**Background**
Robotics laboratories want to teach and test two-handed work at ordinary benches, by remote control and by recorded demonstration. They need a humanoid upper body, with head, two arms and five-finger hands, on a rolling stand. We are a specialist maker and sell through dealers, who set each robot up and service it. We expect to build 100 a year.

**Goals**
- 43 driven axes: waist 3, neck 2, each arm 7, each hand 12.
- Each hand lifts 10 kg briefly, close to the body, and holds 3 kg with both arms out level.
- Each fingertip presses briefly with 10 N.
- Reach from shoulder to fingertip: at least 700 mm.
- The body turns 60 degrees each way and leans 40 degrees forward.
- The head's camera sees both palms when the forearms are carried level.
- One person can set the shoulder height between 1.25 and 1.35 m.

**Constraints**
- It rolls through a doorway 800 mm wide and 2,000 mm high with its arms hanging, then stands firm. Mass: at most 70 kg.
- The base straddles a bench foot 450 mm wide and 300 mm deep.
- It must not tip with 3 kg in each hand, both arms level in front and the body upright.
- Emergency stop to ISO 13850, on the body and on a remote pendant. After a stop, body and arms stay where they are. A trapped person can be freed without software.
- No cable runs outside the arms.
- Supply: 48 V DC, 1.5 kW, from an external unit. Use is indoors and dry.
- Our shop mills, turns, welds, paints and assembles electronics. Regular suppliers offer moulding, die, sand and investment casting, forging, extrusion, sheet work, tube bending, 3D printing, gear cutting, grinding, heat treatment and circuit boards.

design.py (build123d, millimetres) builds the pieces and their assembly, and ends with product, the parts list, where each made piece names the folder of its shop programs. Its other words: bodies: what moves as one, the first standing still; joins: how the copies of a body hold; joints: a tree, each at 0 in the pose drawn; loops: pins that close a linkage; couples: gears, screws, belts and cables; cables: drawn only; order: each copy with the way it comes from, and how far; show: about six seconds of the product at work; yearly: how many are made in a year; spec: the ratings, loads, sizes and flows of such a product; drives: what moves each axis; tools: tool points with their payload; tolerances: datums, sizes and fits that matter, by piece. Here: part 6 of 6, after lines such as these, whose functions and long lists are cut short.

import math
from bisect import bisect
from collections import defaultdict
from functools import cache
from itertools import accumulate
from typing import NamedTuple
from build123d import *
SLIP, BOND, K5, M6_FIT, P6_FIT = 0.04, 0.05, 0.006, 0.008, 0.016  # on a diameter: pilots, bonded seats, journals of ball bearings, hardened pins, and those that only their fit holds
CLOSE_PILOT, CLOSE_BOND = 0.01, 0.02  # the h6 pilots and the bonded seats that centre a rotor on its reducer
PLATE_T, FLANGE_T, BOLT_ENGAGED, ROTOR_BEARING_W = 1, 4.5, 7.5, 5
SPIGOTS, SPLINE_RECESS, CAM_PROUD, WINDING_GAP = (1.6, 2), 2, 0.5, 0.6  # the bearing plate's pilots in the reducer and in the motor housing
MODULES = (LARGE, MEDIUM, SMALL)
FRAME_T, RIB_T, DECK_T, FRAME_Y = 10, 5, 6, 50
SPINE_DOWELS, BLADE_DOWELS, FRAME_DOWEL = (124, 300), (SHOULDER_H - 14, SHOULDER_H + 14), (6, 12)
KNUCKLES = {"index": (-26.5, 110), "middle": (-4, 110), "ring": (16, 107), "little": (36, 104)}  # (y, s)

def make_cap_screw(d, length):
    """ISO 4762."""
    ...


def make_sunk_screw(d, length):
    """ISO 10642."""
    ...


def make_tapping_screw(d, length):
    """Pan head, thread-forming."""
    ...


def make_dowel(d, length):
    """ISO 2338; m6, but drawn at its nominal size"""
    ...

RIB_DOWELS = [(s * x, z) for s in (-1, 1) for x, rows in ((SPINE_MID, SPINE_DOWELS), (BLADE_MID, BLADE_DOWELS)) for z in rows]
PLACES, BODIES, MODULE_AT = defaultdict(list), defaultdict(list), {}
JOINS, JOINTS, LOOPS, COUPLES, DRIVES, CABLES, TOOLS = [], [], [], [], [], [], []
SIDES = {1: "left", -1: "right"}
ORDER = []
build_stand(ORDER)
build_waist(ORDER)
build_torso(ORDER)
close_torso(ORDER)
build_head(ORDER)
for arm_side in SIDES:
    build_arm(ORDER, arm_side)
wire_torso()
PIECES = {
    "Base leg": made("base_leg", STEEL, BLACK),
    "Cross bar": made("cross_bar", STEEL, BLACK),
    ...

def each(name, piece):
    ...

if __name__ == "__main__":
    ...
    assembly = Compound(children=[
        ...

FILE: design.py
        *each("Cap screw M4x12", make_cap_screw(4, 12)),  # Cap screw M4x12
        *each("Cap screw M4x14", make_cap_screw(4, 14)),  # Cap screw M4x14
        *each("Cap screw M4x16", make_cap_screw(4, 16)),  # Cap screw M4x16
        *each("Cap screw M4x8", make_cap_screw(4, 8)),  # Cap screw M4x8
        *each("Cap screw M5x12", make_cap_screw(5, 12)),  # Cap screw M5x12
        *each("Cap screw M5x14", make_cap_screw(5, 14)),  # Cap screw M5x14
        *each("Cap screw M5x16", make_cap_screw(5, 16)),  # Cap screw M5x16
        *each("Cap screw M6x16", make_cap_screw(6, 16)),  # Cap screw M6x16
        *each("Dowel 6x12", make_dowel(*FRAME_DOWEL)),  # Dowel 6x12
        *each("Sunk screw M2x10", make_sunk_screw(2, 10)),  # Sunk screw M2x10
        *each("Sunk screw M2x5", make_sunk_screw(2, 5)),  # Sunk screw M2x5
        *each("Sunk screw M2x6", make_sunk_screw(2, 6)),  # Sunk screw M2x6
        *each("Sunk screw M2x8", make_sunk_screw(2, 8)),  # Sunk screw M2x8
        *each("Sunk screw M3x10", make_sunk_screw(3, 10)),  # Sunk screw M3x10
        *each("Sunk screw M3x8", make_sunk_screw(3, 8)),  # Sunk screw M3x8
        *each("Sunk screw M4x12", make_sunk_screw(4, 12)),  # Sunk screw M4x12
        *each("Sunk screw M6x20", make_sunk_screw(6, 20)),  # Sunk screw M6x20
        *each("Sunk screw M6x30", make_sunk_screw(6, 30)),  # Sunk screw M6x30
        *each("Tapping screw 2.2x13", make_tapping_screw(2.2, 13)),  # Tapping screw 2.2x13
        *each("Tapping screw 2.9x13", make_tapping_screw(2.9, 13)),  # Tapping screw 2.9x13
        *each("Tapping screw 2.9x16", make_tapping_screw(2.9, 16)),  # Tapping screw 2.9x16
        *each("Tapping screw 2.9x9.5", make_tapping_screw(2.9, 9.5)),  # Tapping screw 2.9x9.5
    ])


def both(moves):
    return {f"{side} {joint}": angle for side in SIDES.values() for joint, angle in moves.items()}


def opposed(moves):
    return {f"{side} {joint}": s * angle for s, side in SIDES.items() for joint, angle in moves.items()}


def grasp(bent):
    return {**{f"{digit}{part}": bent for digit in KNUCKLES for part in ("", " tip")}, "thumb swing": bent / 2, "thumb tip": bent / 2, "thumb": bent / 6}


SHOW = [
    {"move": {**both({"shoulder pitch": -25, "shoulder roll": 18, "elbow": 70}), "neck pitch": -18, "waist pitch": 14}, "seconds": 1.5},
    {"move": both({"shoulder roll": 8, **grasp(50)}), "seconds": 1},
    {"move": {**both({"shoulder pitch": -45, "elbow": 85, "wrist pitch": 30}), "waist pitch": 0, "waist yaw": 25, "neck yaw": 30, "neck pitch": -5}, "seconds": 1.5},
    {"move": {**both(grasp(0)), **opposed({"forearm roll": 80, "upper arm yaw": 25, "wrist yaw": 20, "index spread": -10}), "waist roll": 6, "waist yaw": -20, "neck yaw": -30}, "seconds": 1.5},
    {"move": {drive["joint"]: 0 for drive in DRIVES}, "seconds": 1.5},
]

def module_tolerances(m):
    """The pilots and seats that centre the rotor and the wave generator on the reducer. Their second chucking is in bored soft jaws."""
    n, back, rim = m.name, m.gear_end + PLATE_T, m.od / 2 - 0.5
    nose, tail = [(m.bolt_circle - 6 - CLOSE_PILOT) / 2, 0, m.gear_end - SPIGOTS[0] / 2], [(m.motor.od - CLOSE_PILOT) / 2, 0, back + SPIGOTS[1] / 2]
    bore, journal = [m.motor.od / 2, 0, back + SPIGOTS[1] / 2], [(m.bearing[1] + K5) / 2, 0, m.front_bearing + ROTOR_BEARING_W / 2]

    def close(at, size):
        return {"at": at, "size": size, "position": RUNOUT}

    return {f"{n} bearing plate": {"datums": [[rim, 0, m.gear_end], nose], "features": [{"at": nose, "size": "js6"}, close(tail, "js6"), close([(m.bearing[2] + CLOSE_BOND) / 2, 0, journal[2]], "JS6")]},
            f"{n} motor housing": {"datums": [[rim, 0, back], bore], "features": [{"at": bore, "size": "H6"}, close([m.bearing[2] / 2, 0, m.rear_bearing + ROTOR_BEARING_W / 2], "H6")]},
            f"{n} rotor shaft": {"datums": [[journal[0] + 0.6, 0, m.front_bearing + ROTOR_BEARING_W], journal], "features": [close([(m.stub - CLOSE_BOND) / 2, 0, m.cam_end - 1], "js6")]}}


RUNOUT, DOWEL_ZONE = 0.025, 0.1  # diameters of the zones in which those seats and the ribs' dowel holes lie
TOLERANCES = {name: bands for m in MODULES for name, bands in module_tolerances(m).items()}
TOLERANCES |= {rib: {"features": [{"at": [u, v, RIB_T / 2], "size": "H7", "position": DOWEL_ZONE} for u, v in RIB_DOWELS]} for rib in ("Front rib", "Back rib")}

product = {
    "name": "Humanoid upper body robot with two arms and five-finger hands on a rolling stand",
    "yearly": 100,
    "pieces": PIECES,
    "bodies": dict(BODIES),
    "joins": JOINS,  # besides these, every screw in metal is set with thread lock
    "joints": JOINTS,
    "loops": LOOPS,
    "couples": COUPLES,
    "drives": DRIVES,
    # 10 kg a hand is a short lift close to the body, on the drives' peak torque, and the windings' thermistors end it. Their rated torque holds 3.5 kg on a level hand, and 3 kg with the arm out level.
    # The stand tips at 230 N m forward, 165 sideways and 178 backward. The controller's load chart counts weight and acceleration about the floor under the post, and allows 130 N m forward,
    # which the yaw module's bearing and the post bear, but only 90 N m sideways and 60 backward, as a push may add to it.
    "tools": TOOLS,
    # Supply: 48 V, 32 A at the inlet, from an isolated and fused unit outside, on two cores of 4 mm2. The controller shares that current among the drives.
    # Drive rail, 48 V, through two contactors in series. The second closes once a resistor across it has charged the rail, and a chopper sends what the joints give back to the brake resistor from 54 V on.
    #   15 A by fuse F1 and F2: each arm, a chain of seven driver boards; each small board has a 3 A fuse ahead of the thin leads in the wrist, between a plug of 7 poles in and one of 6 out
    #   15 A by fuse F3: both cranks;  15 A by fuse F4: waist yaw and the two neck servos
    # Standing rails, which the stop leaves on:
    #   48 V, 3 A by fuse F5 and F6: each arm's driver logic, its brakes' release and its hand's board. That board makes 24 V and an RS-485 bus for twelve finger modules and five tactile tips,
    #     but only while the drive rail stands; each finger's plug has a 1.5 A fuse, and the palm's, with four modules, 3 A
    #   48 V, 5 A by fuse F7: the waist's driver logic and two converters
    #   12 V, 5 A: computer, fans, safety relay and contactors;  12 V, 5 A: AI module, with a USB lead each to camera and microphones, and the speaker
    # Each joint module's board drives its own motor (12, 9 or 3 A at peak) and, in the large and medium ones, its 48 V brake, and reads the rotor's code disc and the output's magnet; both rails and CAN go on from board to board.
    # Stop: the button on the back, the stop on a remote pendant, whose socket is in the stand, and the brake resistor's thermostat lie in series at the safety relay. It has the drives brake under power at once,
    # and drops both contactors 0.5 s later; it closes them again only if their mirror contacts have closed and the pendant's reset is pressed. Without the drive rail the brakes of waist,
    # shoulders, upper arms and elbows close, the wrists' boards short their windings so that a load sinks slowly, and the fingers go limp. While one of the two buttons beside the stop is held,
    # that arm's brakes open from the standing rail, without software, and the arm can be moved by hand.
    # The harness parts at the waist plug, at the joint plugs of shoulder roll and elbow, and at each hand. The network socket in the back panel leads to the computer.
    "cables": CABLES,
    "tolerances": TOLERANCES,
    "order": ORDER,
    "show": SHOW,
    "spec": {"grams": 56600, "volts": 48, "watts": 1500},
}
